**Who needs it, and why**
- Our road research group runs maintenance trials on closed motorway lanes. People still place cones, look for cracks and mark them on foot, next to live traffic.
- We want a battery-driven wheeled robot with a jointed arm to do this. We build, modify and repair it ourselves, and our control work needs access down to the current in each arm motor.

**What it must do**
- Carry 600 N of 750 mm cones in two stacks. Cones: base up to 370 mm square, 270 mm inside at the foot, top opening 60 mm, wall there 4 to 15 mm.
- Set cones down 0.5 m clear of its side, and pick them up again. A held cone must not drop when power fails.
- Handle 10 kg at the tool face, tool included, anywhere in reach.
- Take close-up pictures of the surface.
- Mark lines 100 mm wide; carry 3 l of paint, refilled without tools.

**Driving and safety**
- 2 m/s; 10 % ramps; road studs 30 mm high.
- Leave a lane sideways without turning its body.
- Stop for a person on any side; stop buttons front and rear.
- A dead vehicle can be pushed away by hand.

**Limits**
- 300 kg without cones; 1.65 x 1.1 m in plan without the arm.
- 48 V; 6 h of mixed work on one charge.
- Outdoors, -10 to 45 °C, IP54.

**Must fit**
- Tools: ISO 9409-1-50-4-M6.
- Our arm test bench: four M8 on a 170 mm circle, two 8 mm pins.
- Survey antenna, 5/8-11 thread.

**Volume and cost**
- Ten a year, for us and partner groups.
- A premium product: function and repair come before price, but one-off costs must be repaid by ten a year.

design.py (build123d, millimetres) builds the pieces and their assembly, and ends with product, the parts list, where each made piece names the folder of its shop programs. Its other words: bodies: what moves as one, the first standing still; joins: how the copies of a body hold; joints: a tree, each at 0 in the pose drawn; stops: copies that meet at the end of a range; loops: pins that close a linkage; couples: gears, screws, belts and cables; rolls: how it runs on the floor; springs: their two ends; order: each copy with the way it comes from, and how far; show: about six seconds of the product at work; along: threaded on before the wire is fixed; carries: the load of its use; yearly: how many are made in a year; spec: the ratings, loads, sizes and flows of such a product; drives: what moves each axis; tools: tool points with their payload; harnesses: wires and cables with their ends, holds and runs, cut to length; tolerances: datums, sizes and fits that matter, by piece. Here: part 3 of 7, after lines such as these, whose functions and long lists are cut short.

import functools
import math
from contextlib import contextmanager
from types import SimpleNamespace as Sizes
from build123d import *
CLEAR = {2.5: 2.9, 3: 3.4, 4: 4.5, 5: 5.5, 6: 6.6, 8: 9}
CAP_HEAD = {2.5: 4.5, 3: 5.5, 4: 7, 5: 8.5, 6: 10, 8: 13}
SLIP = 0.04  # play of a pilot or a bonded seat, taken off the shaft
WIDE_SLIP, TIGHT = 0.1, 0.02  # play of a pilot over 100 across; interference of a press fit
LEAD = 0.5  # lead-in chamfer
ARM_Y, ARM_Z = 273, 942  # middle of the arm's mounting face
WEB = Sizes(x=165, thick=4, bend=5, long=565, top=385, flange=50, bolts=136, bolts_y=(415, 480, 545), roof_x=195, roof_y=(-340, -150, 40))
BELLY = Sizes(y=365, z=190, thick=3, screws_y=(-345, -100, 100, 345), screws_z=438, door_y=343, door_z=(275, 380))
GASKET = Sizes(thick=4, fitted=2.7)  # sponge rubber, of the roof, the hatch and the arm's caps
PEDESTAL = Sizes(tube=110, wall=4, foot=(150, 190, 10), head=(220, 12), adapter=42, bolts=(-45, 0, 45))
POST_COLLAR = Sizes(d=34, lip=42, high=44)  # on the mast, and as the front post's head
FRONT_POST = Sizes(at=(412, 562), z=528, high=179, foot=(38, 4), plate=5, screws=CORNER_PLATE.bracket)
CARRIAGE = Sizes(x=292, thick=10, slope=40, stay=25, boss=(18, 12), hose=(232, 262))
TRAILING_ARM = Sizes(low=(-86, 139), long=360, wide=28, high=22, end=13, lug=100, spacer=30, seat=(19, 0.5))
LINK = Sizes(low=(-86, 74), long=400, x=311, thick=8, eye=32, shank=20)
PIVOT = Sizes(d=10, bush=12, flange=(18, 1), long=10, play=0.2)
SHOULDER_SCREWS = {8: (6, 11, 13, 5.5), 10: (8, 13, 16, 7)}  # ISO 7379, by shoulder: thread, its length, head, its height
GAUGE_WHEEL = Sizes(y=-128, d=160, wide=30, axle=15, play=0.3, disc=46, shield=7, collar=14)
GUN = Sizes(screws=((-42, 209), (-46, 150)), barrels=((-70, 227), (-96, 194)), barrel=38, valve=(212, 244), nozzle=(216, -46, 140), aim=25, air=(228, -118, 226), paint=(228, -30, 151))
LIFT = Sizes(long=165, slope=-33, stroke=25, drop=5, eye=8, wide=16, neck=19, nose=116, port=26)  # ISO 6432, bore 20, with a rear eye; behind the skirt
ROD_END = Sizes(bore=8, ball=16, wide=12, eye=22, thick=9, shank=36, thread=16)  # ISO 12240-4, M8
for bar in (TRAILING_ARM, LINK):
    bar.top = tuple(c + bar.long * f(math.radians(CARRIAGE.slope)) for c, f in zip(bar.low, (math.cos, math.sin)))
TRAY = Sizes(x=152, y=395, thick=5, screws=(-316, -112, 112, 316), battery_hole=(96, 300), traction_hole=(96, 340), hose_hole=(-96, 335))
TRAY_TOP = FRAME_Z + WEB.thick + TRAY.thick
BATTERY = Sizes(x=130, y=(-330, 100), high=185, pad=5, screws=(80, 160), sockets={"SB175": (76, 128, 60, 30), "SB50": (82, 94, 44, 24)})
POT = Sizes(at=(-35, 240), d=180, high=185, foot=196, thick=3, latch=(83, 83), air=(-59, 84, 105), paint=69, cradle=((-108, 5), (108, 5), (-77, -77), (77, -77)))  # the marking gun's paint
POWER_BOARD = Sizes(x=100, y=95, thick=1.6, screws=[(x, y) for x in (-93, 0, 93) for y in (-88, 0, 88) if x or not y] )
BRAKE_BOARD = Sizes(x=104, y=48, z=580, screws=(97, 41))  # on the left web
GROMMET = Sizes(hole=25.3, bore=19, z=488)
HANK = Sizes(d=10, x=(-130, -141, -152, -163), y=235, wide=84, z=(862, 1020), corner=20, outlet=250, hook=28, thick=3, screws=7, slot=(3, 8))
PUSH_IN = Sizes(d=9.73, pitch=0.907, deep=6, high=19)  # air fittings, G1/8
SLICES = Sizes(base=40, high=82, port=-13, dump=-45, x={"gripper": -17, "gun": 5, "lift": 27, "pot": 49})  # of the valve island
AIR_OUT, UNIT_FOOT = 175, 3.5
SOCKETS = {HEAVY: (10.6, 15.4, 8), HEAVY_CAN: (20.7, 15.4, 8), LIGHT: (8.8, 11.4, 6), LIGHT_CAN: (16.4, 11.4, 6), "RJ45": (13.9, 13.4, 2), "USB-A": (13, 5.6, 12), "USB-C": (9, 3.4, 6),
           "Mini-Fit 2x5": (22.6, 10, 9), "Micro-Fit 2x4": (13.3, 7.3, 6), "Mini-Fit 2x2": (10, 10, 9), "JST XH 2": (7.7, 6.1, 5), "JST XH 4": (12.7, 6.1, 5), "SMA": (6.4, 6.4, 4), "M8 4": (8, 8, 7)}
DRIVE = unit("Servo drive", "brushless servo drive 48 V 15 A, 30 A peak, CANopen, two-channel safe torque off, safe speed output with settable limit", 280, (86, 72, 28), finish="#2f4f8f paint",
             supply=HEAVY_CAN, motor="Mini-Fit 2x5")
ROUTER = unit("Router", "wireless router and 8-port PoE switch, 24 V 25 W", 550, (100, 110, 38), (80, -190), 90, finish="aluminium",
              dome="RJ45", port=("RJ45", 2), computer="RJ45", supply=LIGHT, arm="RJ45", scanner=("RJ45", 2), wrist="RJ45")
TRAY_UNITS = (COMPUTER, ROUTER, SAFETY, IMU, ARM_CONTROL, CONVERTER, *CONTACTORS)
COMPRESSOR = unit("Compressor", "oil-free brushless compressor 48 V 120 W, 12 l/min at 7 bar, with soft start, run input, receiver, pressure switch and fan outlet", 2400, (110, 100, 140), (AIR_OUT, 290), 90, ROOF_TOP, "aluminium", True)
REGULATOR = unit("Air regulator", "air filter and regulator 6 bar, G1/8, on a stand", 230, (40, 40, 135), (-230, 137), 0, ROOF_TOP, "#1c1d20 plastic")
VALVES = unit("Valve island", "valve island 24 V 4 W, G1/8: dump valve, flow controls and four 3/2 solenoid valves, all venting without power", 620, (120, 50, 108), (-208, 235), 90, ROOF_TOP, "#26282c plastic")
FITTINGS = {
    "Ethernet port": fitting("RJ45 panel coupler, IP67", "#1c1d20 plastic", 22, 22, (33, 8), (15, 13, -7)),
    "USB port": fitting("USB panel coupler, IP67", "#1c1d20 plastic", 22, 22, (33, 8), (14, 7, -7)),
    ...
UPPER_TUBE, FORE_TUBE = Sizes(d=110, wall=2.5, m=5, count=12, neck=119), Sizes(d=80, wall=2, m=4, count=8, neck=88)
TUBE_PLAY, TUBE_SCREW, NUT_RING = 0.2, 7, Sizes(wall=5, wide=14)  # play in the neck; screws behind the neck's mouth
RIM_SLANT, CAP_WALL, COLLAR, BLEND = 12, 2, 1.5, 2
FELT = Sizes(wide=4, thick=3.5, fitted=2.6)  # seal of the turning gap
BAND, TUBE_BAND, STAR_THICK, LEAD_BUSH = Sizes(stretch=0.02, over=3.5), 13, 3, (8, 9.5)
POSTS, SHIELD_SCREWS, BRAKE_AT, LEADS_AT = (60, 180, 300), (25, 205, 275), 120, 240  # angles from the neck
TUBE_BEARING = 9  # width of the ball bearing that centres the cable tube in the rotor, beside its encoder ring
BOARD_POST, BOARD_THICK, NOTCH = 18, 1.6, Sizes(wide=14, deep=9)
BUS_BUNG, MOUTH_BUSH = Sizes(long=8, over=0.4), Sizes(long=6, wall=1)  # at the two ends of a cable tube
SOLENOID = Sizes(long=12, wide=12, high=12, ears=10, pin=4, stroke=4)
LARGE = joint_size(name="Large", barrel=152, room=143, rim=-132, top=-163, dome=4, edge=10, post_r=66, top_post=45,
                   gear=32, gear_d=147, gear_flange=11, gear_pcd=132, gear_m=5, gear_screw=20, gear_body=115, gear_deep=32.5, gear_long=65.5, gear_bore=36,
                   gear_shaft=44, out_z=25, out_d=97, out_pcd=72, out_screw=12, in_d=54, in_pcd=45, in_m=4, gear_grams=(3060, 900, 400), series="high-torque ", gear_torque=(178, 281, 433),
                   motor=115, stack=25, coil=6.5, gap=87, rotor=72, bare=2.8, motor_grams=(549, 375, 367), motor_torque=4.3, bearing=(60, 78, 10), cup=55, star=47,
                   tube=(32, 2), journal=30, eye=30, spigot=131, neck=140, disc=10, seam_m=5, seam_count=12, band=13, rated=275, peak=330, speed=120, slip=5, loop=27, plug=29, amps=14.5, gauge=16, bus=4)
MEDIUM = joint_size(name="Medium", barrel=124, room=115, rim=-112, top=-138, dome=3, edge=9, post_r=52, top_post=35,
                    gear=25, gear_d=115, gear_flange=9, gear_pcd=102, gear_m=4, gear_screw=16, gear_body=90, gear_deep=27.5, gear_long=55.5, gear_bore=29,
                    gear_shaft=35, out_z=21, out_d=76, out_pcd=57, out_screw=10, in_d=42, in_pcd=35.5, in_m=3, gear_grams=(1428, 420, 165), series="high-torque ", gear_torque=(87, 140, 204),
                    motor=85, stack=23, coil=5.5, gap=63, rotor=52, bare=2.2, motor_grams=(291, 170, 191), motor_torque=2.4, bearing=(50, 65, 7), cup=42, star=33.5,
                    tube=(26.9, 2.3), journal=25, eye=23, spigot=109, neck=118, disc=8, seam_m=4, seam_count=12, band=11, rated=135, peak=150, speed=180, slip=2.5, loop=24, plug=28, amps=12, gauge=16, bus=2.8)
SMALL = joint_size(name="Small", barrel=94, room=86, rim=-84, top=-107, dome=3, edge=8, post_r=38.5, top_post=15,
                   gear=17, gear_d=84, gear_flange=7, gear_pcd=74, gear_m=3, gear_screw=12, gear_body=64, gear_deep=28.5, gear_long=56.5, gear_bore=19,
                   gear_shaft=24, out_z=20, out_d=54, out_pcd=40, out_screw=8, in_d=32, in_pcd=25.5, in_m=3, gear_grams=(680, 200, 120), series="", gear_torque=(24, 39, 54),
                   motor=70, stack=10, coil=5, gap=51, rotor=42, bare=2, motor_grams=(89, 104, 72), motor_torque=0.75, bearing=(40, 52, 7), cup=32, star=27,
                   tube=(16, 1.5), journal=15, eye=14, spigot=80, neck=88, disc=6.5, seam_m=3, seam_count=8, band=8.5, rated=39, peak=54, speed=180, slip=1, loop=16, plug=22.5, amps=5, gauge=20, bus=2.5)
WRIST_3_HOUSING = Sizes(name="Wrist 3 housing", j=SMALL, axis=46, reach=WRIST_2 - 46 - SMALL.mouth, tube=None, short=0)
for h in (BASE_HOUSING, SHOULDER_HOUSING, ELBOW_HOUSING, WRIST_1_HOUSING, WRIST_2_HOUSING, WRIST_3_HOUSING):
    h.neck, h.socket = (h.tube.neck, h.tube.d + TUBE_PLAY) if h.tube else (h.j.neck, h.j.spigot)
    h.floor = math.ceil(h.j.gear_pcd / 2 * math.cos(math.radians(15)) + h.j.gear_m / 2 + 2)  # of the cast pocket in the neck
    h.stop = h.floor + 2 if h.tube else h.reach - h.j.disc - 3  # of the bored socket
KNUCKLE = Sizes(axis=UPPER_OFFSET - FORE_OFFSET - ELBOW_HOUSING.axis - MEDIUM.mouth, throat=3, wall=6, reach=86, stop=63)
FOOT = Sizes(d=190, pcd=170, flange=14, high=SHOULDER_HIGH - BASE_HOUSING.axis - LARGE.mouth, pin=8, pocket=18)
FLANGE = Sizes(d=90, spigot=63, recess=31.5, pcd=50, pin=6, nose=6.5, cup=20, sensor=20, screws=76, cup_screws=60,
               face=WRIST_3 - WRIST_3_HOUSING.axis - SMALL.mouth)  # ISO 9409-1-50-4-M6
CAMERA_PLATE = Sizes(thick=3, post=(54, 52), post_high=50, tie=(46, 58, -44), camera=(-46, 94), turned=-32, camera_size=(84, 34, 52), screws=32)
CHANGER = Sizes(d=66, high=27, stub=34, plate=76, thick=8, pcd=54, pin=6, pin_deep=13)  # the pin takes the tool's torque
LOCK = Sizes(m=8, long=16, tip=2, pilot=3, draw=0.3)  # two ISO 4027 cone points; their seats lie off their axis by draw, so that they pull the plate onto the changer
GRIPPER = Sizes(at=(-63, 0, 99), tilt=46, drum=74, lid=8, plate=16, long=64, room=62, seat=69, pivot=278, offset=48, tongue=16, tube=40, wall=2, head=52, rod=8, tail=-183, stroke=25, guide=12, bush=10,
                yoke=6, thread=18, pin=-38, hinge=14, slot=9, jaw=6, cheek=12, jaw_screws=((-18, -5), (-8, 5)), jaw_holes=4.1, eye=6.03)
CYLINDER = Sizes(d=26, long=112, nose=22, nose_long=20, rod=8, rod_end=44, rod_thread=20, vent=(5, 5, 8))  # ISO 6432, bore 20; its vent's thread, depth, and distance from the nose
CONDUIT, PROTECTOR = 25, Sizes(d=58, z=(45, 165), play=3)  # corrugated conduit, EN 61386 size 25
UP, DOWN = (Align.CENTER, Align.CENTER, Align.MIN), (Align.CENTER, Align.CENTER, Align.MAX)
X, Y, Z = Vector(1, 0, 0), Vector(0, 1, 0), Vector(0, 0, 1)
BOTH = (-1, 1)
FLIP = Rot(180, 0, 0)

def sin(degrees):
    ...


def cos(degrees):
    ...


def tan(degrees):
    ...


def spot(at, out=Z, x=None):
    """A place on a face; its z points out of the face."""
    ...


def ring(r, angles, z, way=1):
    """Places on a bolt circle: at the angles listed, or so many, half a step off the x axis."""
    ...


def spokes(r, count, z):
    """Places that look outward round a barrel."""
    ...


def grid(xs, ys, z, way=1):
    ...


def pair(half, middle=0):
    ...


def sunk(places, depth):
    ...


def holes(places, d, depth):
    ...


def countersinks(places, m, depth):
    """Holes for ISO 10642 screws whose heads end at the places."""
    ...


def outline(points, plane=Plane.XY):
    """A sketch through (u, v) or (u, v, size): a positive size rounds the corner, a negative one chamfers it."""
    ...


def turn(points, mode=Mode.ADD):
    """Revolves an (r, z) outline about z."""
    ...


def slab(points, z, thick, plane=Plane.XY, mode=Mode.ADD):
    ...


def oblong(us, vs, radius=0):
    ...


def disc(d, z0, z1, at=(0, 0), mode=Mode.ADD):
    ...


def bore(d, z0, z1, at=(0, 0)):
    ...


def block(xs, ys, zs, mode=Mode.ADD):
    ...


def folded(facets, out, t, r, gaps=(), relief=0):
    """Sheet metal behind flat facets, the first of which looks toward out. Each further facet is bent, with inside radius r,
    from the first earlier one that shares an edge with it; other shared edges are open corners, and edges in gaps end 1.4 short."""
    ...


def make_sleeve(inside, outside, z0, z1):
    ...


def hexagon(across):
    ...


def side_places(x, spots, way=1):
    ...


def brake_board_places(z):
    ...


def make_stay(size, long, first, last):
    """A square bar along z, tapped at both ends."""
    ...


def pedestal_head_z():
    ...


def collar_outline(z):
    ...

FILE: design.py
def make_post_foot():
    return make_sleeve(CLEAR[8], FRONT_POST.foot[0], 0, FRONT_POST.foot[1])


def make_front_post():
    high = FRONT_POST.high
    with BuildPart() as post:
        turn([(0, 0), (13, 0, -LEAD), (13, high - POST_COLLAR.high), *collar_outline(high - POST_COLLAR.high), (0, high)])
        holes([FLIP], 8, 20)
    return post.part


# ================================================================ Marking unit
def bar_frame(bar, x):
    """At the upper pivot of the trailing arm or the link; z runs down the bar."""
    return spot((x, *bar.top), Vector(0, *bar.low) - Vector(0, *bar.top), X)


def trailing_frame():
    return bar_frame(TRAILING_ARM, CARRIAGE.x + PIVOT.play / 2 + PIVOT.flange[1] + TRAILING_ARM.wide / 2)


def lift_frame():
    """At the lift cylinder's rear eye; z runs to its rod end, on the trailing arm."""
    a, along = TRAILING_ARM, -Vector(0, cos(LIFT.slope), sin(LIFT.slope))
    rod_end = (trailing_frame() * Pos(-a.wide / 2 - a.spacer - ROD_END.wide / 2, 0, a.lug)).position
    return spot(rod_end - along * LIFT.long, along, X)


def pivot_stays():
    """On the belly's right wall: place, outer end and thread."""
    x, *eye = lift_frame().position
    return {"Arm stay": (TRAILING_ARM.top, CARRIAGE.x, 8), "Link stay": (LINK.top, LINK.x, 8), "Cylinder stay": (eye, x - (LIFT.wide + PIVOT.play) / 2, 6)}


def make_pivot_stay(name):
    _, end, m = pivot_stays()[name]
    return make_stay(CARRIAGE.stay, round(end - WEB.x - BELLY.thick, 1), 8, m)


def make_shoulder_screw(d, length):
    (m, thread, head, high), top = SHOULDER_SCREWS[d], length + PIVOT.play
    with BuildPart() as screw:
        turn([(0, -thread), (m / 2, -thread, -0.1 * m), (m / 2, 0), ((d - TIGHT) / 2, 0), ((d - TIGHT) / 2, top), (head / 2, top), (head / 2, top + high, -LEAD), (0, top + high)])
        slab(hexagon(d / 2), top + 0.4 * high, high, mode=Mode.SUBTRACT)
    return screw.part


def make_pivot_bush():
    p, r, (flange, thick) = PIVOT, PIVOT.d / 2 + 0.03, PIVOT.flange
    with BuildPart() as bush:
        turn([(r, thick - p.long), (p.bush / 2, thick - p.long, -0.3), (p.bush / 2, 0), (flange / 2, 0), (flange / 2, thick), (r, thick)])
    return bush.part


def make_trailing_arm():
    a = TRAILING_ARM
    with BuildPart() as arm:
        block(pair(a.wide / 2), pair(a.high / 2), (-a.end, a.long + a.end))
        eyes = [spot((a.wide / 2, 0, z), X) for z in (0, a.long)]
        holes(eyes, PIVOT.bush, a.wide)
        holes(eyes, *a.seat)  # spot faces for the outer bushes: 0.7 of end play on the shoulder screws
        holes([spot((a.wide / 2, 0, a.lug), X)], ROD_END.bore, a.wide)
    return arm.part


def make_link():
    k = LINK
    with BuildPart() as link:
        with BuildSketch(Plane.YZ) as shape:
            with Locations((0, k.long / 2)):
                Rectangle(k.shank, k.long)
            with Locations((0, 0), (0, k.long)):
                Circle(k.eye / 2)
            fillet([v for v in shape.vertices() if abs(abs(v.X) - k.shank / 2) < 0.01], k.eye)
        extrude(amount=k.thick)
        holes([spot((k.thick, 0, z), X) for z in (0, k.long)], PIVOT.bush, k.thick)
    return link.part


def gauge_frame(x):
    """On the gauge wheel's axle; z points outward."""
    return spot((x, GAUGE_WHEEL.y, GAUGE_WHEEL.d / 2), X)


def make_gun_plate():
    c = CARRIAGE
    with BuildPart() as plate:
        slab([(-146, 60, 16), (-72, 60, 12), (-32, 142, 20), (-30, 221, 11), (-54, 221, 11), (-58, 164, 14), (-98, 152, 12), (-146, 94, 20)], c.x - c.thick, c.thick, Plane.YZ)
        holes(side_places(c.x, [TRAILING_ARM.low]), 8, c.thick)
        holes(side_places(c.x, [LINK.low]), c.boss[1], c.thick)
        holes([gauge_frame(c.x)], CLEAR[8], c.thick)
        holes(side_places(c.x, GUN.screws[:1]), CLEAR[6], c.thick)
        countersinks(side_places(c.x, GUN.screws[1:]), 6, c.thick)  # the trailing arm passes over this one
    return plate.part


def make_link_boss():
    (d, spigot), long = CARRIAGE.boss, LINK.x - CARRIAGE.x
    with BuildPart() as boss:
        turn([(0, -8), ((spigot - WIDE_SLIP) / 2, -8, -LEAD), ((spigot - WIDE_SLIP) / 2, 0), (d / 2, 0), (d / 2, long, -LEAD), (0, long)])
        holes([Pos(0, 0, long)], 8, 16)
    return boss.part


def make_axle_disc(long):
    """One on each side of the gun plate: the inner keeps grit and paint from the wheel's bearing, the outer spreads the screw's clamp."""
    r = GAUGE_WHEEL.disc / 2
    with BuildPart() as collar:
        turn([(CLEAR[8] / 2, 0), (14, 0, -LEAD), (14, long - 5), (r, long - 5, -LEAD), (r, long, -1), (CLEAR[8] / 2, long)])
    return collar.part


def make_gauge_axle():
    w = GAUGE_WHEEL
    r, long = w.axle / 2 - 0.1, w.wide + 2 * w.play
    with BuildPart() as axle:
        turn([(0, 0), (r, 0, -LEAD), (r, -long), (12, -long), (12, -long - 9, -LEAD), (0, -long - 9)])
        holes([HERE], 8, 18)
        holes([spot((12, 0, -long - 4.5), X)], 4, 24)  # for a tommy bar
    return axle.part


def make_gauge_wheel():
    w = GAUGE_WHEEL
    r, half = w.d / 2, w.wide / 2
    side = [(w.axle / 2, half), (18, half, 1), (20, 3, 2), (r - 24, 3, 2), (r - 22, half - 1), (r - 18, half - 1), (r - 17, half), (r, half, 9)]
    with BuildPart() as wheel:
        turn([*side, *((p[0], -p[1], *p[2:]) for p in reversed(side))])
    return wheel.part


def make_marking_gun():
    """Pilot piston and paint filter lie as two barrels on the valve block. The nozzle aims inboard, so that a line 100 wide passes inside gauge wheel and tyres."""
    g, face = GUN, CARRIAGE.x - CARRIAGE.thick
    with BuildPart() as gun:
        slab([(-118, 172, 6), (-62, 164), (-48, 164), (-48, 250, 6), (-92, 250, 6), (-118, 238, 6)], g.valve[0], g.valve[1] - g.valve[0], Plane.YZ)
        for y, z in g.barrels:
            revolve(outline([(0, 0), (34, 0), (34, g.barrel / 2, 3), (0, g.barrel / 2)], Plane((g.valve[1], y, z))), Axis((0, y, z), X))
        slab(oblong((-62, -30), (136, 166), 3), 204, face - 204, Plane.YZ)
        slab(oblong((-50, -33), (160, 218), 3), face - 12, 12, Plane.YZ)
        nozzle = spot(g.nozzle, (-sin(g.aim), 0, -cos(g.aim)), Y)
        with Locations(nozzle):
            Cylinder(8, 32, align=UP)
        slab(hexagon(21), 18, 10, Plane(nozzle))  # a nut holds the slit tip, whose fan lies across the line
        holes(sunk([nozzle], -32), 1, 10)
        with Locations(*sunk([nozzle], -32)):
            Box(1, 16, 2, align=DOWN, mode=Mode.SUBTRACT)
        holes(side_places(face, g.screws), 6, 11)
    return gun.part


def lift_port():
    """On the cylinder's upper side."""
    return spot((0, CYLINDER.d / 2 + 16, LIFT.port), Y)


def lift_piston():
    """Its rear face, with the gauge wheel on a level road."""
    return LIFT.port + 6 + LIFT.drop


def make_lift_cylinder():
    c, k, floor = CYLINDER, LIFT, lift_piston() - LIFT.drop
    front, r = k.nose - c.nose_long, c.d / 2
    with BuildPart() as barrel:
        turn([(0, k.neck), (r, k.neck, -1), (r, floor), (r - 2, floor + 2), (r - 2, front - 18), (r, front - 16), (r, front), (c.nose / 2, front), (c.nose / 2, k.nose, -1), (c.rod / 2 + 0.05, k.nose),
              (c.rod / 2 + 0.05, floor + 10 + k.stroke), (10, floor + 10 + k.stroke), (10, floor), (0, floor)])
        slab([(-8, k.neck), (-8, -9, 7), (8, -9, 7), (8, k.neck)], -k.wide / 2, k.wide, Plane.YZ)
        holes([spot((k.wide / 2, 0, 0), X)], k.eye + SLIP, k.wide)
        with Locations(lift_port()):  # push-in fitting with a throttle
            Cylinder(5, 18, align=DOWN)
    return barrel.part


def lift_rod_tip():
    return LIFT.long - ROD_END.shank + ROD_END.thread - 2


def make_lift_rod():
    with BuildPart() as piston:
        disc(19.9, lift_piston(), lift_piston() + 10)
        disc(CYLINDER.rod, lift_piston(), lift_rod_tip())
    return piston.part


def make_rod_end():
    r = ROD_END
    with BuildPart() as eye:
        turn([(0, -r.shank), (6.25, -r.shank), (6.25, -14), (4, -9), (0, -9)])
        slab(hexagon(14), -r.shank, 5)
        Cylinder(r.eye / 2, r.thick, rotation=(0, 90, 0))
        Sphere(r.ball / 2 + TIGHT, rotation=(0, 90, 0), mode=Mode.SUBTRACT)
        bore(r.bore, -r.shank, r.thread - r.shank)
    return eye.part


def make_rod_end_ball():
    r = ROD_END
    with BuildPart() as ball:
        Sphere(r.ball / 2)
        Box(r.eye, r.eye, r.wide, mode=Mode.INTERSECT)
        bore(r.bore, *pair(r.wide))
    return ball.part


# ================================================================ Air valves and the arm's lead, left of the pedestal
def make_push_in_fitting(tube):
    f, r = PUSH_IN, tube / 2 + 3
    with BuildPart() as union:
        turn([(2, -f.deep), (f.d / 2, -f.deep), (f.d / 2, 1), (r, 1), (r, f.high - 3, 1), (r - 2, f.high - 3), (r - 2, f.high - 1.5), (r, f.high - 1.5), (r, f.high), (2, f.high)])
        slab(hexagon(tube + 7), 0, 5)
        bore(4, 0, 5)
    return union.part


def air_ports(u):
    """G1/8 ports, in the unit's frame."""
    long, wide, high = u.size
    if u is VALVES:
        return {"in": Pos(SLICES.dump, 0, high), **{name: Pos(x, SLICES.port, SLICES.high) for name, x in SLICES.x.items()}}
    if u is REGULATOR:
        return {name: spot((s * long / 2, 0, high - 43), X * s) for name, s in (("in", 1), ("out", -1))}
    return {name: spot((long / 2, 0, high - z), X) for name, z in (("in", 56), ("out", 80))}


def valve_socket():
    return spot((SLICES.dump, -18, 84), -Y, X)


def unit_foot(u):
    long, wide, _ = u.size
    slab(oblong(pair(long / 2 + 13), pair(wide / 2 - 4), 3), 0, UNIT_FOOT)
    holes(unit_places(u, UNIT_FOOT), CLEAR[4], UNIT_FOOT)


def make_valve_island():
    """A manifold with the dump valve at its rear end, and four valves, each with its coil."""
    (long, wide, high), s = VALVES.size, SLICES
    with BuildPart() as island:
        unit_foot(VALVES)
        slab(oblong(pair(long / 2), pair(wide / 2), 3), 0, s.base)
        slab(oblong(pair(14, s.dump), pair(18), 3), s.base, high - s.base - 12)
        disc(22, s.base, high, (s.dump, 0))
        for x in s.x.values():
            slab(oblong(pair(9, x), pair(wide / 2 - 2), 1.5), s.base, s.high - s.base)
            slab(oblong(pair(8, x), (2, wide / 2 - 3), 3), s.high, 20)
            disc(10, s.high, s.high + 25, (x, 12))
        holes(air_ports(VALVES).values(), PUSH_IN.d, PUSH_IN.deep + 2)
        socket(valve_socket(), "M8 4")
    return island.part


def gauge_place(u):
    long, wide, high = u.size
    return spot((0, -wide / 2, high - 37), -Y) if u is REGULATOR else spot((-long / 2, 0, high - 68), -X)


def make_regulator(u, body, knob):
    """On its stand: a bowl, the body from and to the heights given, a bonnet and a fluted knob."""
    (long, wide, high), (low, top) = u.size, body
    with BuildPart() as regulator:
        unit_foot(u)
        block(pair(long / 2 - 3), (wide / 2 - 7, wide / 2 - 4), (0, low))
        slab(oblong(pair(long / 2), pair(wide / 2), 4), low, top - low)
        turn([(0, low - 58), (3, low - 58), (3, low - 50), (long / 2 - 3, low - 50, 6), (long / 2 - 3, top), (knob / 2 - 3, top + 3), (knob / 2 - 3, high - 20), (knob / 2, high - 20), (knob / 2, high, 2), (0, high)])
        holes(ring(knob / 2 + 0.5, 10, high), 3, 17)
        holes([*air_ports(u).values(), gauge_place(u)], PUSH_IN.d, PUSH_IN.deep + 2)
    return regulator.part


def make_pressure_gauge():
    with BuildPart() as gauge:
        turn([(0, -PUSH_IN.deep), (PUSH_IN.d / 2, -PUSH_IN.deep), (PUSH_IN.d / 2, 5), (13, 5, 1), (13, 16, 1), (11, 16), (11, 15), (0, 15)])
        slab(hexagon(12), 0, 5)
    return gauge.part


def lead_outlet():
    """On the arm adapter."""
    return Rot(0, 0, HANK.outlet) * spot((FOOT.d / 2 + 3, 0, PEDESTAL.adapter / 2), X)


def hook_places(x):
    """On the pedestal head's left edge."""
    return [spot((-x, y, PEDESTAL.head[1] / 2), -X) for y in pair(HANK.screws, HANK.y - ARM_Y)]


def make_cable_hook():
    h, x, top = HANK, PEDESTAL.head[0] / 2 + HANK.thick, HANK.z[1] - HANK.d / 2 - pedestal_head_z()
    ys = pair(h.hook / 2, h.y - ARM_Y)
    with BuildPart() as hook:
        add(folded([[(-x, y, z) for y, z in oblong(ys, (-4, top))], [(u, y, top) for u, y in oblong((-x, h.x[-1] - h.d - h.thick), ys)]], -X, h.thick, h.thick))
        holes(hook_places(x), CLEAR[5], h.thick)
        with Locations(((h.x[0] + h.x[-1]) / 2, h.y - ARM_Y, top)), GridLocations(h.x[0] - h.x[1], 0, len(h.x) + 1, 1):  # for a tie round each turn
            Box(*h.slot, 3 * h.thick, mode=Mode.SUBTRACT)
    return hook.part


# ================================================================ Electrics
def fused(outlet):
    """The net behind an outlet's fuse."""
    return "V_" + outlet.upper().replace(" ", "_")


def unit_frame(u):
    return Pos(*u.at, u.z) * Rot(0, 0, u.turned)


def unit_places(u, z):
    long, wide, _ = u.size
    return grid(pair(long / 2 + 7), pair(wide / 2 - 12) if u.grams > 1000 else [0], z)


def port_places(u):
    """In two rows, or on a long and narrow case two abreast."""
    (long, wide, high), half = u.size, math.ceil(len(u.ports) / 2)
    rows, abreast = (half, 2) if long > 1.4 * wide and half > 1 else (min(2, len(u.ports)), half)
    return {name: Pos(long * ((k // abreast + 0.5) / rows - 0.5), wide * ((k % abreast + 0.5) / abreast - 0.5), high) for k, name in enumerate(u.ports)}


def socket(place, by):
    if by in SOCKETS:
        with Locations(place):
            Box(*SOCKETS[by], align=DOWN, mode=Mode.SUBTRACT)


def radio_socket():
    return spot((ROUTER.size[0] / 2, -30, 28), X, Y)

def fan_socket():
    return spot((COMPRESSOR.size[0] / 2, 0, 110), X, Y)


def stop_socket():
    return Pos(0, 24, DRIVE.size[2])


def make_unit(u):
    long, wide, high = u.size
    with BuildPart() as case:
        slab(oblong(pair(long / 2), pair(wide / 2), 4), 0, high)
        unit_foot(u)
        for name, place in port_places(u).items():
            socket(place, u.ports[name])
        if u is ROUTER:
            socket(radio_socket(), "SMA")
        if u is COMPRESSOR:
            socket(fan_socket(), "JST XH 2")
        if u is DRIVE:
            socket(stop_socket(), "JST XH 4")
        if u.fins:
            with Locations(*[(0, s * wide / 2, z) for s in BOTH for z in range(14, high - 8, 10)]):
                Box(long - 16, 8, 5, mode=Mode.SUBTRACT)
    return case.part


def battery_places(z):
    return grid(pair(BATTERY.screws[0]), pair(BATTERY.screws[1], sum(BATTERY.y) / 2), z, -1)


def battery_socket(plug):
    x, z, *_ = BATTERY.sockets[plug]
    return spot((x, BATTERY.y[1] + 12, BELLY.z + BELLY.thick + BATTERY.pad + z), Y, X)


def battery_remote():
    """The input that switches the battery on, from the battery's underside."""
    return spot((92, BATTERY.y[1], 158), Y, X)


def pot_frame():
    return Pos(*POT.at, BELLY.z + BELLY.thick)


def cradle_places(z):
    return [Pos(*xy, z) for xy in POT.cradle]


def make_pot_cradle():
    """Open to the front; the pot's foot slides in under its lip."""
    p = POT
    shape = lambda r, end: [(r, end), (-r, end), (-r, -r, r - 0.5), (r, -r, r - 0.5)]
    with BuildPart() as cradle:
        slab(shape(p.foot / 2 + 18, 20), 0, 9)
        slab(shape(p.d / 2 + 1, 21), 0, 9, mode=Mode.SUBTRACT)
        slab(shape(p.foot / 2 + 0.5, 21), 0, p.thick + 0.5, mode=Mode.SUBTRACT)
        holes(cradle_places(9), CLEAR[5] + 0.5, 9)
    return cradle.part


def make_paint_pot():
    """A shut-off coupling for air stands at its front, and one for paint at its right."""
    p, (x, y, z) = POT, POT.air
    with BuildPart() as pot:
        turn([(0, 0), (p.foot / 2, 0), (p.foot / 2, p.thick), (p.d / 2, p.thick), (p.d / 2, p.high - 16, 14), (p.d / 2 - 20, p.high - 16), (p.d / 2 - 20, p.high, 3), (0, p.high)])
        slab(oblong((50, p.latch[0] + 11), (50, p.latch[1] + 11), 10), 0, p.thick)
        bore(CLEAR[5] + 0.5, 0, p.thick, p.latch)
        block((x - 9, x + 20), (y - 24, y + 9), (z - 45, z - 30))
        disc(16, z - 30, z, (x, y))
        with Locations(spot((0, 0, p.paint), X)):
            Cylinder(11, p.d / 2 + 35, align=UP)
    return pot.part


def make_battery():
    with BuildPart() as battery:
        slab(oblong(pair(BATTERY.x), BATTERY.y, 8), 0, BATTERY.high)
        for x, z, wide, high in BATTERY.sockets.values():
            block(pair(wide / 2, x), (BATTERY.y[1] - 8, BATTERY.y[1] + 12), pair(high / 2, z))
        holes(battery_places(0), 6, 12)
        socket(battery_remote(), "JST XH 2")
    return battery.part


def make_battery_guide():
    with BuildPart() as guide:
        slab(oblong(pair(15), BATTERY.y, 4), 0, BATTERY.pad)
        holes(grid([0], pair(BATTERY.screws[1], sum(BATTERY.y) / 2), BATTERY.pad), CLEAR[6], BATTERY.pad)
    return guide.part


def make_electronics_plate():
    t = TRAY
    with BuildPart() as plate:
        slab(oblong(pair(t.x), pair(t.y), 6), TRAY_TOP - t.thick, t.thick)
        holes(grid(pair(WEB.bolts), t.screws, TRAY_TOP), CLEAR[5] + 0.7, t.thick)
        holes([unit_frame(u) * p for u in TRAY_UNITS for p in unit_places(u, 0)], 4, t.thick)
        holes([Pos(*xy, TRAY_TOP) for xy in POWER_BOARD.screws], 3, t.thick)
        holes([Pos(*xy, TRAY_TOP) for xy in (t.battery_hole, t.traction_hole, t.hose_hole)], GROMMET.hole, t.thick)
    return plate.part


def make_power_board():
    b = POWER_BOARD
    with BuildPart() as board:
        slab(oblong(pair(b.x), pair(b.y), 3), 0, b.thick)
        holes([Pos(*xy, b.thick) for xy in b.screws], 3.2, b.thick)
    return board.part


def make_brake_board():
    with BuildPart() as board:
        slab(oblong(pair(BRAKE_BOARD.x), pair(BRAKE_BOARD.y), 3), 0, BOARD_THICK)
        holes(brake_board_places(BOARD_THICK), 3.2, BOARD_THICK)
    return board.part


def corner_nets(tag):
    """On a corner's plug of the brake board: for the wheel's drive, the steering's drive, and the brake."""
    return ["STO_A", "STO_B", "GND", f"SLOW{list(CORNERS).index(tag) + 1}"], ["STO_A", "STO_B", "GND"], ["BRAKE+", "BRAKE-"]


def make_grommet(wall):
    # Its membrane, which closes round the cables, is not drawn
    r, hole = GROMMET.bore / 2, GROMMET.hole / 2
    with BuildPart() as grommet:
        turn([(r, 2, 1), (hole + 2, 2, 1), (hole + 2, 0), (hole, 0), (hole, -wall), (hole + 0.9, -wall), (hole + 0.9, -wall - 0.6), (hole - 0.6, -wall - 2.5), (r, -wall - 2.5, 1)])
    return grommet.part


def make_panel_part(kind):
    f = FITTINGS[kind]
    with BuildPart() as part:
        disc(f.thread, -f.deep, 0)
        z = 0
        for *size, high in filter(None, (f.bezel, f.knob)):
            if len(size) == 1:
                turn([(0, z), (size[0] / 2, z), (size[0] / 2, z + high, high / 3), (0, z + high)])
            else:
                slab(oblong(pair(size[0] / 2), pair(size[1] / 2), 1), min(z, z + high), abs(high), mode=Mode.ADD if high > 0 else Mode.SUBTRACT)
            z += high
        socket(Pos(0, 0, -f.deep) * FLIP, {"Ethernet port": "RJ45", "USB port": "USB-A", "Service port": "USB-A"}.get(kind))
        if kind in ("Ethernet port", "USB port"):  # ear for a cap's strap
            slab(oblong((14, 23), pair(4), 2), 0, 4)
        if kind == "Key switch":  # the spare key hangs on its ring
            with Locations(spot((0, -16, 24), X)):
                Torus(9, 0.8)
            slab([(-10, -22, 5), (10, -22, 5), (10, -42, 5), (4, -44), (3, -68), (0, -72), (-4, -68), (-4, -44), (-10, -42, 5)], 20, 2)
        if kind == "Service port":  # its cap lies open
            block(pair(3), (12, 36), (1, 4))
            disc(33, 0.5, 7, (0, 46))
            bore(27, 3, 7, (0, 46))
    return part.part


# ================================================================ Arm
def seam_places(j, z):
    return spokes(j.neck / 2 - 0.1, j.seam_count, z)


def tube_places(tube, z):
    return spokes(tube.neck / 2 - 0.1, tube.count, z)


def neck_frame(z):
    """z runs out along the neck."""
    return spot((0, 0, z), X, Z)


def neck_places(h):
    return [neck_frame(-h.axis) * p for p in (tube_places(h.tube, h.reach - TUBE_SCREW) if h.tube else seam_places(h.j, h.reach - h.j.seam))]


def rim_plane(z):
    """The slanted joint between housing and cap; it looks toward the cap."""
    return Plane((0, 0, z), x_dir=(cos(RIM_SLANT), 0, -sin(RIM_SLANT)), z_dir=(-sin(RIM_SLANT), 0, -cos(RIM_SLANT)))


def flared_neck(d, root, land, reach):
    """A neck along z that widens from d at land to root at the barrel's axis."""
    with BuildPart(mode=Mode.PRIVATE) as neck:
        with BuildSketch(Plane.XZ):
            with BuildLine():
                Polyline((root / 2, 0), (0, 0), (0, reach), (d / 2, reach), (d / 2, land))
                TangentArc((d / 2, land), (root / 2, 0), tangent=(0, -1))
            make_face()
        revolve(axis=Axis.Z)
    return neck.part


def housing_skin(h):
    """Barrel and neck, blended, and longer than the housing at all three ends."""
    j = h.j
    with BuildPart(mode=Mode.PRIVATE) as skin:
        with Locations(Pos(0, 0, 20) * Rot(0, 0, 180)):
            Cylinder(j.barrel / 2, 30 - j.top, align=DOWN)
        add(neck_frame(-h.axis) * flared_neck(h.neck, j.barrel - 4, j.barrel / 2 + 4, h.reach + 20))
        fillet(skin.edges().filter_by(GeomType.BSPLINE), BLEND)
    return skin.part


def housing_room(h, past=1):
    """What the sand core leaves: the bore, the room behind it, and the pocket in the neck that opens into that room."""
    j, rough, pocket = h.j, min(h.j.gear_body, h.j.motor - 2 * h.j.bare + 2) - 4, h.socket / 2 - 2
    with BuildPart(mode=Mode.PRIVATE) as room:
        with Locations(neck_frame(-h.axis)):
            Cylinder(pocket, h.reach + past, align=UP)
        block((-1, h.floor + BLEND), pair(j.barrel), (j.seat - 5, 20), Mode.SUBTRACT)
        revolve(outline([(h.floor, 0), (h.floor, pocket, BLEND), (h.floor + 2 * BLEND, pocket), (h.floor + 2 * BLEND, 0)], Plane.XZ.shift_origin((0, 0, -h.axis))), Axis((0, 0, -h.axis), X))
        block(pair(3, h.floor), pair(20), (j.seat - 6, j.seat))  # leaves no feather edge beside the end shield's seat
        end = j.rim + h.short - j.barrel / 2 * tan(RIM_SLANT) - past
        turn([(0, past), (rough / 2, past), (rough / 2, j.seat - 2), (j.room / 2, j.seat - 3, BLEND), (j.room / 2, end), (0, end)])
    return room.part


def housing_bores(j):
    """Diameter, from, to. The stator goes in from the gear's side where it passes the gear's seat, else from the rear."""
    shoulder = j.motor - 2 * j.bare + 2
    if j.motor > j.gear_body:
        return [(j.gear_body, 0, -j.gear_deep - 1), (j.shield, j.seat - 4, j.seat), (j.motor, j.seat, j.stator), (shoulder, j.stator, -j.gear_deep - 1)]
    return [(j.gear_body, 0, -j.gear_deep - 1), (j.motor, 0, j.stator - j.stack), (j.shield, j.seat - 4, j.seat), (shoulder, j.seat, j.stator - j.stack)]


def make_housing(h):
    j = h.j
    with BuildPart() as housing:
        add(housing_skin(h))
        block((-j.barrel, h.reach), pair(j.barrel), (j.top, 0), Mode.INTERSECT)
        split(bisect_by=rim_plane(j.rim + h.short), keep=Keep.BOTTOM)
        add(housing_room(h), mode=Mode.SUBTRACT)
        for d, z0, z1 in housing_bores(j):
            bore(d, z0, z1)
        mouth = neck_frame(-h.axis) * Pos(0, 0, h.reach)
        holes([mouth], h.socket, h.reach - h.stop)
        for place, d in ((mouth, h.socket), (Location(), j.gear_body)):
            with Locations(place):
                Cone(d / 2 - LEAD, d / 2 + LEAD, 2 * LEAD, align=DOWN, mode=Mode.SUBTRACT)
        holes(ring(j.gear_pcd / 2, 12, 0), j.gear_m, j.gear_screw - j.gear_flange + 3)
        holes(ring(j.post_r, SHIELD_SCREWS, j.seat, -1), 3, 9)
        countersinks(neck_places(h), h.tube.m if h.tube else j.seam_m, 6)
        if h is WRIST_3_HOUSING:
            holes(saddle_places(), 4, 7.5)
    return housing.part


def knuckle_skin(inset=0, past=20):
    """A bend that narrows from the elbow's seam to the forearm's neck, longer than the knuckle at both ends."""
    k, big, small = KNUCKLE, MEDIUM.neck / 2, FORE_TUBE.neck / 2
    pivot, throat = Vector(big + k.throat, 0, k.axis - small - k.throat), k.throat + inset
    with BuildPart(mode=Mode.PRIVATE) as skin:
        for a in range(0, 91, 15):
            near = pivot + Vector(-cos(a), 0, sin(a)) * throat
            far = near + Vector((inset - big) * cos(a), 0, (small - inset) * sin(a)) * 2
            with BuildSketch(Plane((near + far) / 2, x_dir=near - far, z_dir=(near - far).cross(Y))):
                Circle((near - far).length / 2)
        loft()
        disc(2 * (big - inset), -past, pivot.Z)
        with Locations(spot((pivot.X, 0, k.axis), X, -Z)):
            Cylinder(small - inset, k.reach + past - pivot.X, align=UP)
    return skin.part


def knuckle_places():
    return [neck_frame(KNUCKLE.axis) * p for p in tube_places(FORE_TUBE, KNUCKLE.reach - TUBE_SCREW)]


def make_elbow_knuckle():
    k, j = KNUCKLE, MEDIUM
    with BuildPart() as knuckle:
        add(knuckle_skin(past=0))
        add(knuckle_skin(k.wall), mode=Mode.SUBTRACT)
        bore(j.spigot, 0, j.disc + 3)
        holes([neck_frame(k.axis) * Pos(0, 0, k.reach)], FORE_TUBE.d + TUBE_PLAY, k.reach - k.stop)
        countersinks(seam_places(j, j.seam), j.seam_m, 6)
        countersinks(knuckle_places(), FORE_TUBE.m, 6)
    return knuckle.part


def make_arm_foot():
    f, j = FOOT, LARGE
    with BuildPart() as foot:
        turn([(f.d / 2 - 19, 0), (f.d / 2, 0, -1), (f.d / 2, f.flange + 4, 6), (j.neck / 2, f.high - 28, 40), (j.neck / 2, f.high), (j.spigot / 2, f.high, -LEAD),
              (j.spigot / 2, f.high - 30), (f.d / 2 - 22, f.high - 42), (f.d / 2 - 22, f.flange)])
        holes(ring(f.pcd / 2, 4, f.high), f.pocket, f.high - f.flange)
        holes(ring(f.pcd / 2, 4, f.flange), CLEAR[8], f.flange)
        holes(ring(f.pcd / 2, (90, 270), 0, -1), f.pin + 0.03, 11)
        countersinks(seam_places(j, f.high - j.seam), j.seam_m, 6)
    return foot.part


def cap_skin(j, inset):
    """A round cap with a low dome and a full edge."""
    r, top = j.barrel / 2 - inset, j.top + inset
    with BuildSketch(Plane.XZ, mode=Mode.PRIVATE) as half:
        with BuildLine():
            Polyline((r, top + j.dome), (r, j.rim + 30), (0, j.rim + 30), (0, top))
            TangentArc((0, top), (r, top + j.dome), tangent=(1, 0))
        make_face()
        fillet(half.vertices().sort_by_distance((r, top, 0))[0], j.edge - inset)
    return half.sketch


def cap_seat(j):
    return j.board - BOARD_THICK - j.top_post


def make_cap(j):
    with BuildPart() as cap:
        revolve(cap_skin(j, CAP_WALL), Axis.Z)
        with Locations(*[Rot(0, 0, a) * Pos(j.post_r + 5, 0, cap_seat(j)) for a in POSTS]):  # screw bosses, run into the wall
            Box(20, 10, 30, align=DOWN, mode=Mode.SUBTRACT)
        room = cap.part
        revolve(cap_skin(j, 0), Axis.Z, mode=Mode.REPLACE)
        split(bisect_by=rim_plane(j.rim).offset(GASKET.fitted), keep=Keep.TOP)
        add(room, mode=Mode.SUBTRACT)
        holes(ring(j.post_r, POSTS, cap_seat(j)), CLEAR[3] + 0.2, 30)
        holes(ring(j.post_r, POSTS, cap_seat(j) - 3), 6.8, 30)
    return cap.part


def make_cap_gasket(j):
    """Sponge rubber on the slanted rim."""
    with BuildPart() as gasket:
        with BuildSketch():
            Ellipse((j.barrel / 2 - 0.3) / cos(RIM_SLANT), j.barrel / 2 - 0.3)
            Ellipse(j.room / 2 / cos(RIM_SLANT), j.room / 2, mode=Mode.SUBTRACT)
        extrude(amount=GASKET.thick)
    return gasket.part


def make_seam_ring(j):
    """Covers the gear's flange and screws; its lip carries the joint's seal."""
    top, floor, inside = j.mouth - COLLAR - 0.8, j.mouth - COLLAR - FELT.fitted, j.gear_d / 2 + 0.3
    near, far = pair(FELT.wide / 2 + 0.2, j.spigot / 2)
    with BuildPart() as cover:
        turn([(inside, 0), (j.barrel / 2, 0), (j.barrel / 2, top, 2.5), (far, top), (far, floor), (near, floor), (near, top),
              (j.spigot / 2 - 4, top), (j.spigot / 2 - 4, top - 3), (inside, top - 3)])
    return cover.part


def make_seam_band(neck, wide):
    """As cut, before it is stretched over the neck."""
    return make_sleeve(neck * (1 - BAND.stretch), neck + BAND.over, 0, wide)


def make_cable_tube(j):
    """One shoulder stops in the output flange; the other places the bearing, and behind it the encoder ring."""
    r, seat, (rear, front) = j.tube[0] / 2, (j.journal - SLIP / 2) / 2, (j.back - 14, j.out_z + j.disc - LEAD)
    with BuildPart() as tube:
        turn([(r - j.tube[1], rear), (seat, rear, -0.3), (seat, j.back), (r, j.back), (r, j.out_z + 1.5), (seat, j.out_z + 1.5), (seat, front, -0.3), (r - j.tube[1], front)])
    return tube.part


def tube_bore(j):
    return round(j.tube[0] - 2 * j.tube[1], 1)


def make_mouth_bush(j):
    """Lines the cable tube's rear mouth, which lies on z = 0."""
    b, r = MOUTH_BUSH, (tube_bore(j) - WIDE_SLIP) / 2
    with BuildPart() as bush:
        turn([(r - b.wall, -1.5, 1.2), (j.journal / 2, -1.5), (j.journal / 2, 0), (r, 0), (r, b.long), (r - b.wall, b.long)])
    return bush.part


def make_output_ring(j):
    with BuildPart() as encoder:
        disc(j.eye + 15, j.back - 14, j.back - TUBE_BEARING - 1)
        disc(j.journal + 4, j.back - 14, j.back - TUBE_BEARING)
        bore(j.journal, j.back - 14, j.back)
    return encoder.part


def output_seat(j):
    return j.out_z + j.out_screw - 1.5 * j.gear_m + 0.7


def make_output_flange(j):
    front, back, r = j.mouth - COLLAR, j.out_z + j.disc, (j.spigot - j.play) / 2
    with BuildPart() as flange:
        turn([(j.out_d / 2, front, -LEAD), (j.neck / 2, front), (j.neck / 2, j.mouth), (r, j.mouth), (r, back, -LEAD), (j.journal / 2, back, -LEAD),
              (j.journal / 2, j.out_z + 1.5), (j.gear_shaft / 2 + 1, j.out_z + 1.5), (j.gear_shaft / 2 + 1, j.out_z), (j.out_d / 2, j.out_z)])
        holes(ring(j.out_pcd / 2, 12, back), CAP_HEAD[j.gear_m] + 1, back - output_seat(j))
        holes(ring(j.out_pcd / 2, 12, back), CLEAR[j.gear_m], j.disc)
        holes(spokes(r, j.seam_count, j.mouth + j.seam), j.seam_m, 2 * j.seam_m + 1)
    return flange.part


def make_rotor_shaft(j):
    """A steel cup on the wave generator: rotor, bearing, brake star and encoder ring follow one another on it."""
    front, end, seat = j.input + 3, j.back - 14, (j.bearing[0] + TIGHT) / 2
    rotor, star, cup = (j.rotor - SLIP) / 2, j.bearing[0] / 2 - 1, (j.cup + SLIP / 2) / 2
    steps = [(rotor, j.seat + 1), (star + 3, j.seat + 1), (star + 3, j.seat)] if rotor > star + 3 else [(rotor, j.seat)]
    with BuildPart() as shaft:
        turn([(j.in_d / 2, front, -LEAD), (rotor + 1.5, front, -LEAD), (rotor + 1.5, j.stator + 2), (rotor, j.stator + 2), *steps,
              (seat, j.seat), (seat, j.back - 5, -0.3), (star, j.back - 5), (star, end, -LEAD), (cup, end, -0.3), (cup, j.input - 4), (j.gear_bore / 2, j.input - 4),
              (j.gear_bore / 2, j.input), (j.in_d / 2, j.input)])
        holes(ring(j.in_pcd / 2, 6, j.input), CLEAR[j.in_m], 4)
    return shaft.part


def solenoid_frame(j):
    """On the end shield's rear face: x points outward along the pin, z away from the shield."""
    return Rot(0, 0, BRAKE_AT) * Pos(j.star + 1.5, 0, j.back) * FLIP


def solenoid_places():
    return grid([4], pair(SOLENOID.ears), 2)


def lead_radius(j):
    return j.motor / 2 - j.bare - 1


def lead_hole(j):
    return ring(max(lead_radius(j), j.bearing[1] / 2 + 7), [LEADS_AT], j.seat)


def make_end_shield(j):
    r, seat, deep = (j.shield - j.play) / 2, (j.bearing[1] + SLIP) / 2, j.seat - j.bearing[2]
    with BuildPart() as shield:
        turn([(seat, j.seat, -LEAD), (r, j.seat, -LEAD), (r, j.back), (seat + 2, j.back), (seat + 2, deep), (seat, deep)])
        thick = j.seat - j.back
        holes(ring(j.post_r, SHIELD_SCREWS, j.seat), CLEAR[3], thick)
        holes(ring(j.post_r, POSTS, j.seat), 3, thick)
        holes(sunk([solenoid_frame(j) * p for p in solenoid_places()], 2), 3, thick)
        holes(lead_hole(j), LEAD_BUSH[1], thick)
    return shield.part


def make_brake_star(j):
    with BuildPart() as star:
        with BuildSketch():
            Circle(j.star - 4)
            with PolarLocations(j.star - 4, 6, start_angle=30):
                RectangleRounded(8, 5, 1)
            Circle(j.star_bore / 2, mode=Mode.SUBTRACT)
        extrude(amount=STAR_THICK)
    return star.part


def make_solenoid():
    s = SOLENOID
    with BuildPart() as coil:
        block((0, s.long), pair(s.wide / 2), (0, s.high))
        slab(oblong((0.5, 7.5), pair(s.ears + 3.5), 3), 0, 2)
        holes(solenoid_places(), CLEAR[3], 2)
        holes([spot((0, 0, s.high / 2), -X)], s.pin + 0.1, 2)
        holes([spot((2, 0, s.high / 2), -X)], s.pin + 2.1, s.long - 3)
    return coil.part


def make_solenoid_pin():
    s = SOLENOID
    with BuildPart() as plunger:
        with Locations(spot((0, 0, s.high / 2), X)):
            disc(s.pin, -0.5, s.long - 1)
            disc(s.pin + 2, 2 + s.stroke, s.long - 1)
    return plunger.part


def make_gear_housing(j):
    with BuildPart() as case:
        r = (j.gear_body - SLIP) / 2
        turn([(j.gear_shaft / 2 + 0.1, -j.gear_deep), (r, -j.gear_deep, -0.8), (r, 0), (j.gear_d / 2, 0), (j.gear_d / 2, j.gear_flange), (r, j.gear_flange),
              (r, j.out_z - 4), (j.out_d / 2 + 0.1, j.out_z - 4), (j.out_d / 2 + 0.1, 2), (j.gear_shaft / 2 + 0.1, 2)])
        holes(ring(j.gear_pcd / 2, 12, j.gear_flange), j.gear_m + 0.5, j.gear_flange)
    return case.part


def make_gear_output(j):
    with BuildPart() as output:
        r = (j.out_d - SLIP) / 2
        turn([(j.gear_shaft / 2 + 0.45, 2.1), (r, 2.1), (r, j.out_z, -LEAD), (j.gear_shaft / 2 + 0.45, j.out_z)])
        holes(ring(j.out_pcd / 2, 12, j.out_z), j.gear_m, 1.5 * j.gear_m)
    return output.part


def make_wave_generator(j):
    with BuildPart() as shaft:
        r = (j.in_d - SLIP) / 2
        turn([(j.gear_bore / 2, j.input), (r, j.input, -LEAD), (r, -j.gear_deep - 0.4), (j.gear_shaft / 2, -j.gear_deep - 0.4), (j.gear_shaft / 2, j.out_z + 1), (j.gear_bore / 2, j.out_z + 1)])
        holes(ring(j.in_pcd / 2, 6, j.input, -1), j.in_m, 5)
    return shaft.part


def make_windings(j):
    with BuildPart() as coils:
        for z, out in ((j.stator, 1), (j.stator - j.stack, -1)):
            turn([(j.gap / 2 + 1.3, z), (j.motor / 2 - j.bare, z), (j.motor / 2 - j.bare, z + out * j.coil, -1), (j.gap / 2 + 1.3, z + out * j.coil, -1)])
        with Locations((0, 0, j.stator)), PolarLocations((j.gap / 2 + j.motor / 2 - j.bare) / 2 + 0.6, 18):
            Box(5, 4, j.stack, align=DOWN)
    return coils.part


def make_stator_stack(j):
    with BuildPart() as stack:
        disc(j.motor - SLIP, j.stator - j.stack, j.stator)
        bore(j.gap, j.stator - j.stack, j.stator)
        with Locations((0, 0, j.stator)), PolarLocations((j.gap / 2 + j.motor / 2 - j.bare) / 2 + 0.6, 18):
            Box(5, 4, j.stack, align=DOWN, mode=Mode.SUBTRACT)
    return stack.part


def make_standoff(long):
    with BuildPart() as post:
        slab(hexagon(5.5), 0, long)
        disc(3, -4 if long == BOARD_POST else -6, 0)
        bore(3, long - 7, long)
    return post.part


def board_frame(j):
    """The board's underside faces the encoders."""
    return Pos(0, 0, j.board) * FLIP


def make_joint_board(j):
    with BuildPart() as board:
        with BuildSketch():
            Circle(j.shield / 2)
            Circle(j.eye / 2, mode=Mode.SUBTRACT)
            with PolarLocations(j.shield / 2, 3):  # bus, motor and brake wires come up here
                SlotOverall(2 * NOTCH.deep, NOTCH.wide, mode=Mode.SUBTRACT)
        extrude(amount=BOARD_THICK)
        holes(ring(j.post_r, POSTS, BOARD_THICK), 3.2, BOARD_THICK)
        if j is SMALL:  # peg of the Micro-Fit header
            holes(ring(j.plugs["J3"][0] + 2.16, [-LEADS_AT], BOARD_THICK), 3, BOARD_THICK)
    return board.part


def head_radii(j):
    """Read heads of the output and the motor encoder."""
    return j.eye / 2 + 4.5, j.bearing[0] / 2 + 2


def tube_rows(between, near, far):
    return near.reach - TUBE_SCREW, between - far.reach + TUBE_SCREW


def make_arm_tube(tube, between, near, far):
    """z starts at the near joint's axis; between is the link's length."""
    with BuildPart() as link:
        disc(tube.d, near.stop, between - far.stop)
        bore(tube.d - 2 * tube.wall, 0, between)
        for z in tube_rows(between, near, far):
            holes(spokes(tube.d / 2, tube.count, z), CLEAR[tube.m], tube.wall + 1)
    return link.part


def make_trim_ring(tube):
    with BuildPart() as trim:
        turn([((tube.d + TUBE_PLAY) / 2, 0), (tube.neck / 2 - 0.5, 0), (tube.neck / 2 - 0.5, 6, -1.5), ((tube.d + TUBE_PLAY) / 2, 6)])
    return trim.part


def make_nut_ring(tube):
    r, half = tube.d / 2 - tube.wall - 0.15, NUT_RING.wide / 2
    with BuildPart() as nuts:
        turn([(r - NUT_RING.wall, -half, -LEAD), (r, -half, -LEAD), (r, half, -LEAD), (r - NUT_RING.wall, half, -LEAD)])
        holes(spokes(r, tube.count, 0), tube.m, NUT_RING.wall + 1)
    return nuts.part


def make_wrist_cup():
    f, j = FLANGE, SMALL
    with BuildPart() as cup:
        turn([(j.spigot / 2, 0, -LEAD), (j.neck / 2, 0), (j.neck / 2, 9), (f.d / 2, 10), (f.d / 2, f.cup, -0.3), (15, f.cup, -LEAD), (15, f.cup - 5), (j.spigot / 2, f.cup - 5)])
        holes(ring(f.cup_screws / 2, 6, f.cup), CLEAR[5], 5)
        countersinks(seam_places(j, j.seam), j.seam_m, 6)
    return cup.part


def make_force_sensor():
    f = FLANGE
    with BuildPart() as sensor:
        turn([(0, 12), (12, 12), (12, -2), (15 - SLIP / 2, -2, -LEAD), (15 - SLIP / 2, 0), (f.d / 2, 0, -0.3), (f.d / 2, f.sensor, -0.3),
              (10 - SLIP / 2, f.sensor), (10 - SLIP / 2, f.sensor + 2, -LEAD), (0, f.sensor + 2)])
        with Locations(spot((0, f.d / 2 - 2, f.sensor / 2), Y)):  # M8 tool socket, eight pins
            disc(10, 0, 6)
            bore(7, 2, 6)
        holes(ring(f.cup_screws / 2, 6, 0, -1), 5, 9)
        holes(ring(f.screws / 2, 8, f.sensor), 4, 9)
    return sensor.part


def make_tool_flange():
    f = FLANGE  # ISO 9409-1-50-4-M6, its face on z = 0
    back = f.cup + f.sensor - f.face
    with BuildPart() as flange:
        turn([(10, back, -LEAD), (f.d / 2, back, -0.3), (f.d / 2, -f.nose, -1), (f.spigot / 2, -f.nose), (f.spigot / 2, 0, -LEAD), (f.recess / 2, 0, -LEAD), (f.recess / 2, -6.2), (10, -6.2)])
        holes(ring(f.pcd / 2, 4, 0), 6, -back)
        holes(ring(f.pcd / 2, [0], 0), f.pin + 0.01, -back)
        countersinks(ring(f.screws / 2, 8, -f.nose), 4, 7)
    return flange.part


# ================================================================ Tool and conduit
def camera_frame():
    return Pos(*CAMERA_PLATE.camera) * Rot(0, 0, CAMERA_PLATE.turned)


def make_camera_plate():
    c = CAMERA_PLATE
    with BuildPart() as plate:
        slab([(-36, -36, 25), (36, -36, 25), (68, 60, 8), (4, 88, 8), (-76, 138, 8), (-98, 102, 8), (-36, 55, 15)], 0, c.thick)
        bore(FLANGE.recess + 0.3, 0, c.thick)
        bore(CLEAR[4], 0, c.thick, c.post)
        bore(24, 0, c.thick, c.camera)
        holes(ring(FLANGE.pcd / 2, (0, 45, 135, 225, 315), c.thick), CLEAR[6], c.thick)
        holes([camera_frame() * p for p in grid(pair(c.screws), [0], c.thick)], CLEAR[4], c.thick)
    return plate.part


def make_wrist_camera():
    long, wide, high = CAMERA_PLATE.camera_size
    with BuildPart() as camera:
        Box(long, wide, high, align=DOWN)
        fillet(camera.edges(), 4)
        bore(18, -2, 0)
        holes(grid(pair(CAMERA_PLATE.screws), [0], 0), 4, 8)
    return camera.part


def make_tie_post():
    with BuildPart() as post:  # behind the wrist
        slab(hexagon(7), 0, -CAMERA_PLATE.post_high)
        bore(4, -10, 0)
    return post.part


def make_conduit_gland():
    with BuildPart() as gland:
        turn([(10, -11), (12.5, -11), (12.5, 0), (18, 0), (18, 30, -2), (CONDUIT / 2, 30), (CONDUIT / 2, 4), (10, 4)])
    return gland.part


def lock_places(r):
    return [Rot(0, 0, a) * spot((r, 0, CHANGER.high - 9), X) for a in (90, 270)]


def drive_pin_place(z):
    return ring(FLANGE.pcd / 2, [180], z)


def make_lock_screw():
    s = LOCK
    with BuildPart() as screw:
        turn([(0, 0), (s.tip / 2, 0), (s.m / 2, (s.m - s.tip) / 2), (s.m / 2, s.long, -LEAD), (0, s.long)])
        slab(hexagon(s.m / 2), s.long - 5, 5, mode=Mode.SUBTRACT)
    return screw.part


def make_tool_changer():
    c, f, spigot = CHANGER, FLANGE, (FLANGE.recess - SLIP) / 2
    with BuildPart() as changer:  # mates with ISO 9409-1-50-4-M6
        turn([(10, -8), (spigot, -8, -LEAD), (spigot, 0), (c.d / 2, 0, -1), (c.d / 2, c.high, -1), (c.stub / 2, c.high, -LEAD), (c.stub / 2, c.high - 18), (10, c.high - 18)])
        holes(ring(f.pcd / 2, 4, c.high), CLEAR[6], c.high)
        holes(ring(f.pcd / 2, 4, c.high), 11, c.high - 8)
        holes(ring(f.pcd / 2, [0], 0, -1), f.pin - TIGHT, 10)
        holes(drive_pin_place(c.high), c.pin - TIGHT, c.pin_deep + 1)
        holes(lock_places(c.d / 2), LOCK.m, c.d / 2)
    return changer.part


def make_tool_plate():
    c, stub = CHANGER, (CHANGER.stub - SLIP) / 2
    with BuildPart() as plate:
        turn([(0, c.high - 17), (stub, c.high - 17, -1), (stub, c.high), (c.plate / 2, c.high, -1), (c.plate / 2, c.high + c.thick, -1), (0, c.high + c.thick)])
        countersinks(ring(c.pcd / 2, (60, 120, 240, 300), c.high, -1), 5, c.thick)
        holes(drive_pin_place(c.high + c.thick), c.pin + 0.1, c.thick)
        seats = [Pos(0, 0, LOCK.draw) * p for p in lock_places(c.stub / 2)]
        holes(seats, LOCK.pilot, LOCK.m)
        with Locations(*seats):
            Cone(LOCK.tip / 2, LOCK.m / 2, (LOCK.m - LOCK.tip) / 2, align=DOWN, mode=Mode.SUBTRACT)
    return plate.part


def gripper_frame():
    """z runs along the blue tube to the jaws, x toward the cylinder."""
    return Pos(*GRIPPER.at) * Rot(0, GRIPPER.tilt, 0)


def body_seat():
    return CAMERA_PLATE.thick + CHANGER.high + CHANGER.thick


def keyhole(big, small, z):
    """Outline round the push rod, with a tongue to the cylinder."""
    with BuildSketch(mode=Mode.PRIVATE) as shape:
        Circle(big)
        with Locations((GRIPPER.offset / 2, 0)):
            SlotCenterToCenter(GRIPPER.offset, 2 * small)
    return Pos(0, 0, z) * shape.sketch


def cap_places(z):
    return ring(GRIPPER.drum / 2 - 9, 4, z, -1)


def make_gripper_body():
    """A round drum on a slanting neck; the yoke's room reaches into the neck."""
    g, flange, r = GRIPPER, gripper_frame().inverse() * Pos(0, 0, body_seat()), GRIPPER.drum / 2
    with BuildPart() as body:
        with BuildSketch(Plane(flange)):
            Circle(CHANGER.plate / 2 - 3)
        with BuildSketch(Plane(flange * Pos(-3, 0, 30))):
            Ellipse(28, 26)
        with BuildSketch(Plane(flange * Pos(-12, 0, 82))):
            Ellipse(35, 23)
        loft()
        extrude(keyhole(r + 0.5, g.tongue + 0.5, g.plate), -100, dir=Z, mode=Mode.SUBTRACT)
        turn([(0, g.plate), (r, g.plate), (r, g.long, 5), (g.tube / 2 + 4, g.long + 4, 3), (g.tube / 2 + 3, g.seat + 20), (0, g.seat + 20)])
        slab([(0, g.plate), (g.offset + g.tongue, g.plate), (g.offset + g.tongue - 2, g.room + 11, 8), (g.tube / 2 + 2, g.seat + 30), (g.tube / 2 + 2, g.seat), (0, g.seat)], -15, 30, Plane.XZ)
        extrude(keyhole(18, 11, g.plate), g.room - g.plate, dir=Z, mode=Mode.SUBTRACT)
        bore(17, g.plate, CYLINDER.rod_end + g.stroke + 1, (g.offset, 0))
        bore(g.tube + 0.3, g.seat, g.seat + 60)
        bore(g.bush + 0.2, g.plate, g.seat)
        holes(cap_places(g.plate), 5, 12)
        holes([flange * p for p in ring(CHANGER.pcd / 2, (60, 120, 240, 300), 0, -1)], 6, 10)
    return body.part


def make_cylinder_plate():
    g = GRIPPER
    with BuildPart() as plate:
        extrude(keyhole(g.drum / 2, g.tongue, g.lid), g.plate - g.lid, dir=Z)
        bore(g.guide, g.lid, g.plate)
        bore(CYLINDER.nose, g.lid, g.plate, (g.offset, 0))
        holes(cap_places(g.lid), CLEAR[4], g.plate)
    return plate.part


def make_drum_lid():
    g = GRIPPER
    with BuildPart() as lid:
        turn([(10.3, 0), (g.drum / 2, 0, 3), (g.drum / 2, g.lid), (10.3, g.lid)])
        bore(2 * g.tongue + 1, 0, g.lid, (g.offset, 0))  # clears the cylinder's lock nut
        holes(cap_places(0), CLEAR[4], g.lid)
        holes(cap_places(0), 8.5, g.lid / 2)
    return lid.part


def make_rod_guide():
    g = GRIPPER
    with BuildPart() as guide:
        turn([(g.rod / 2 + 0.05, -6), (10, -6, -1), (10, g.lid), (g.guide / 2 + 0.04, g.lid), (g.guide / 2 + 0.04, g.plate - 0.5, -LEAD), (g.rod / 2 + 0.05, g.plate - 0.5)])
    return guide.part
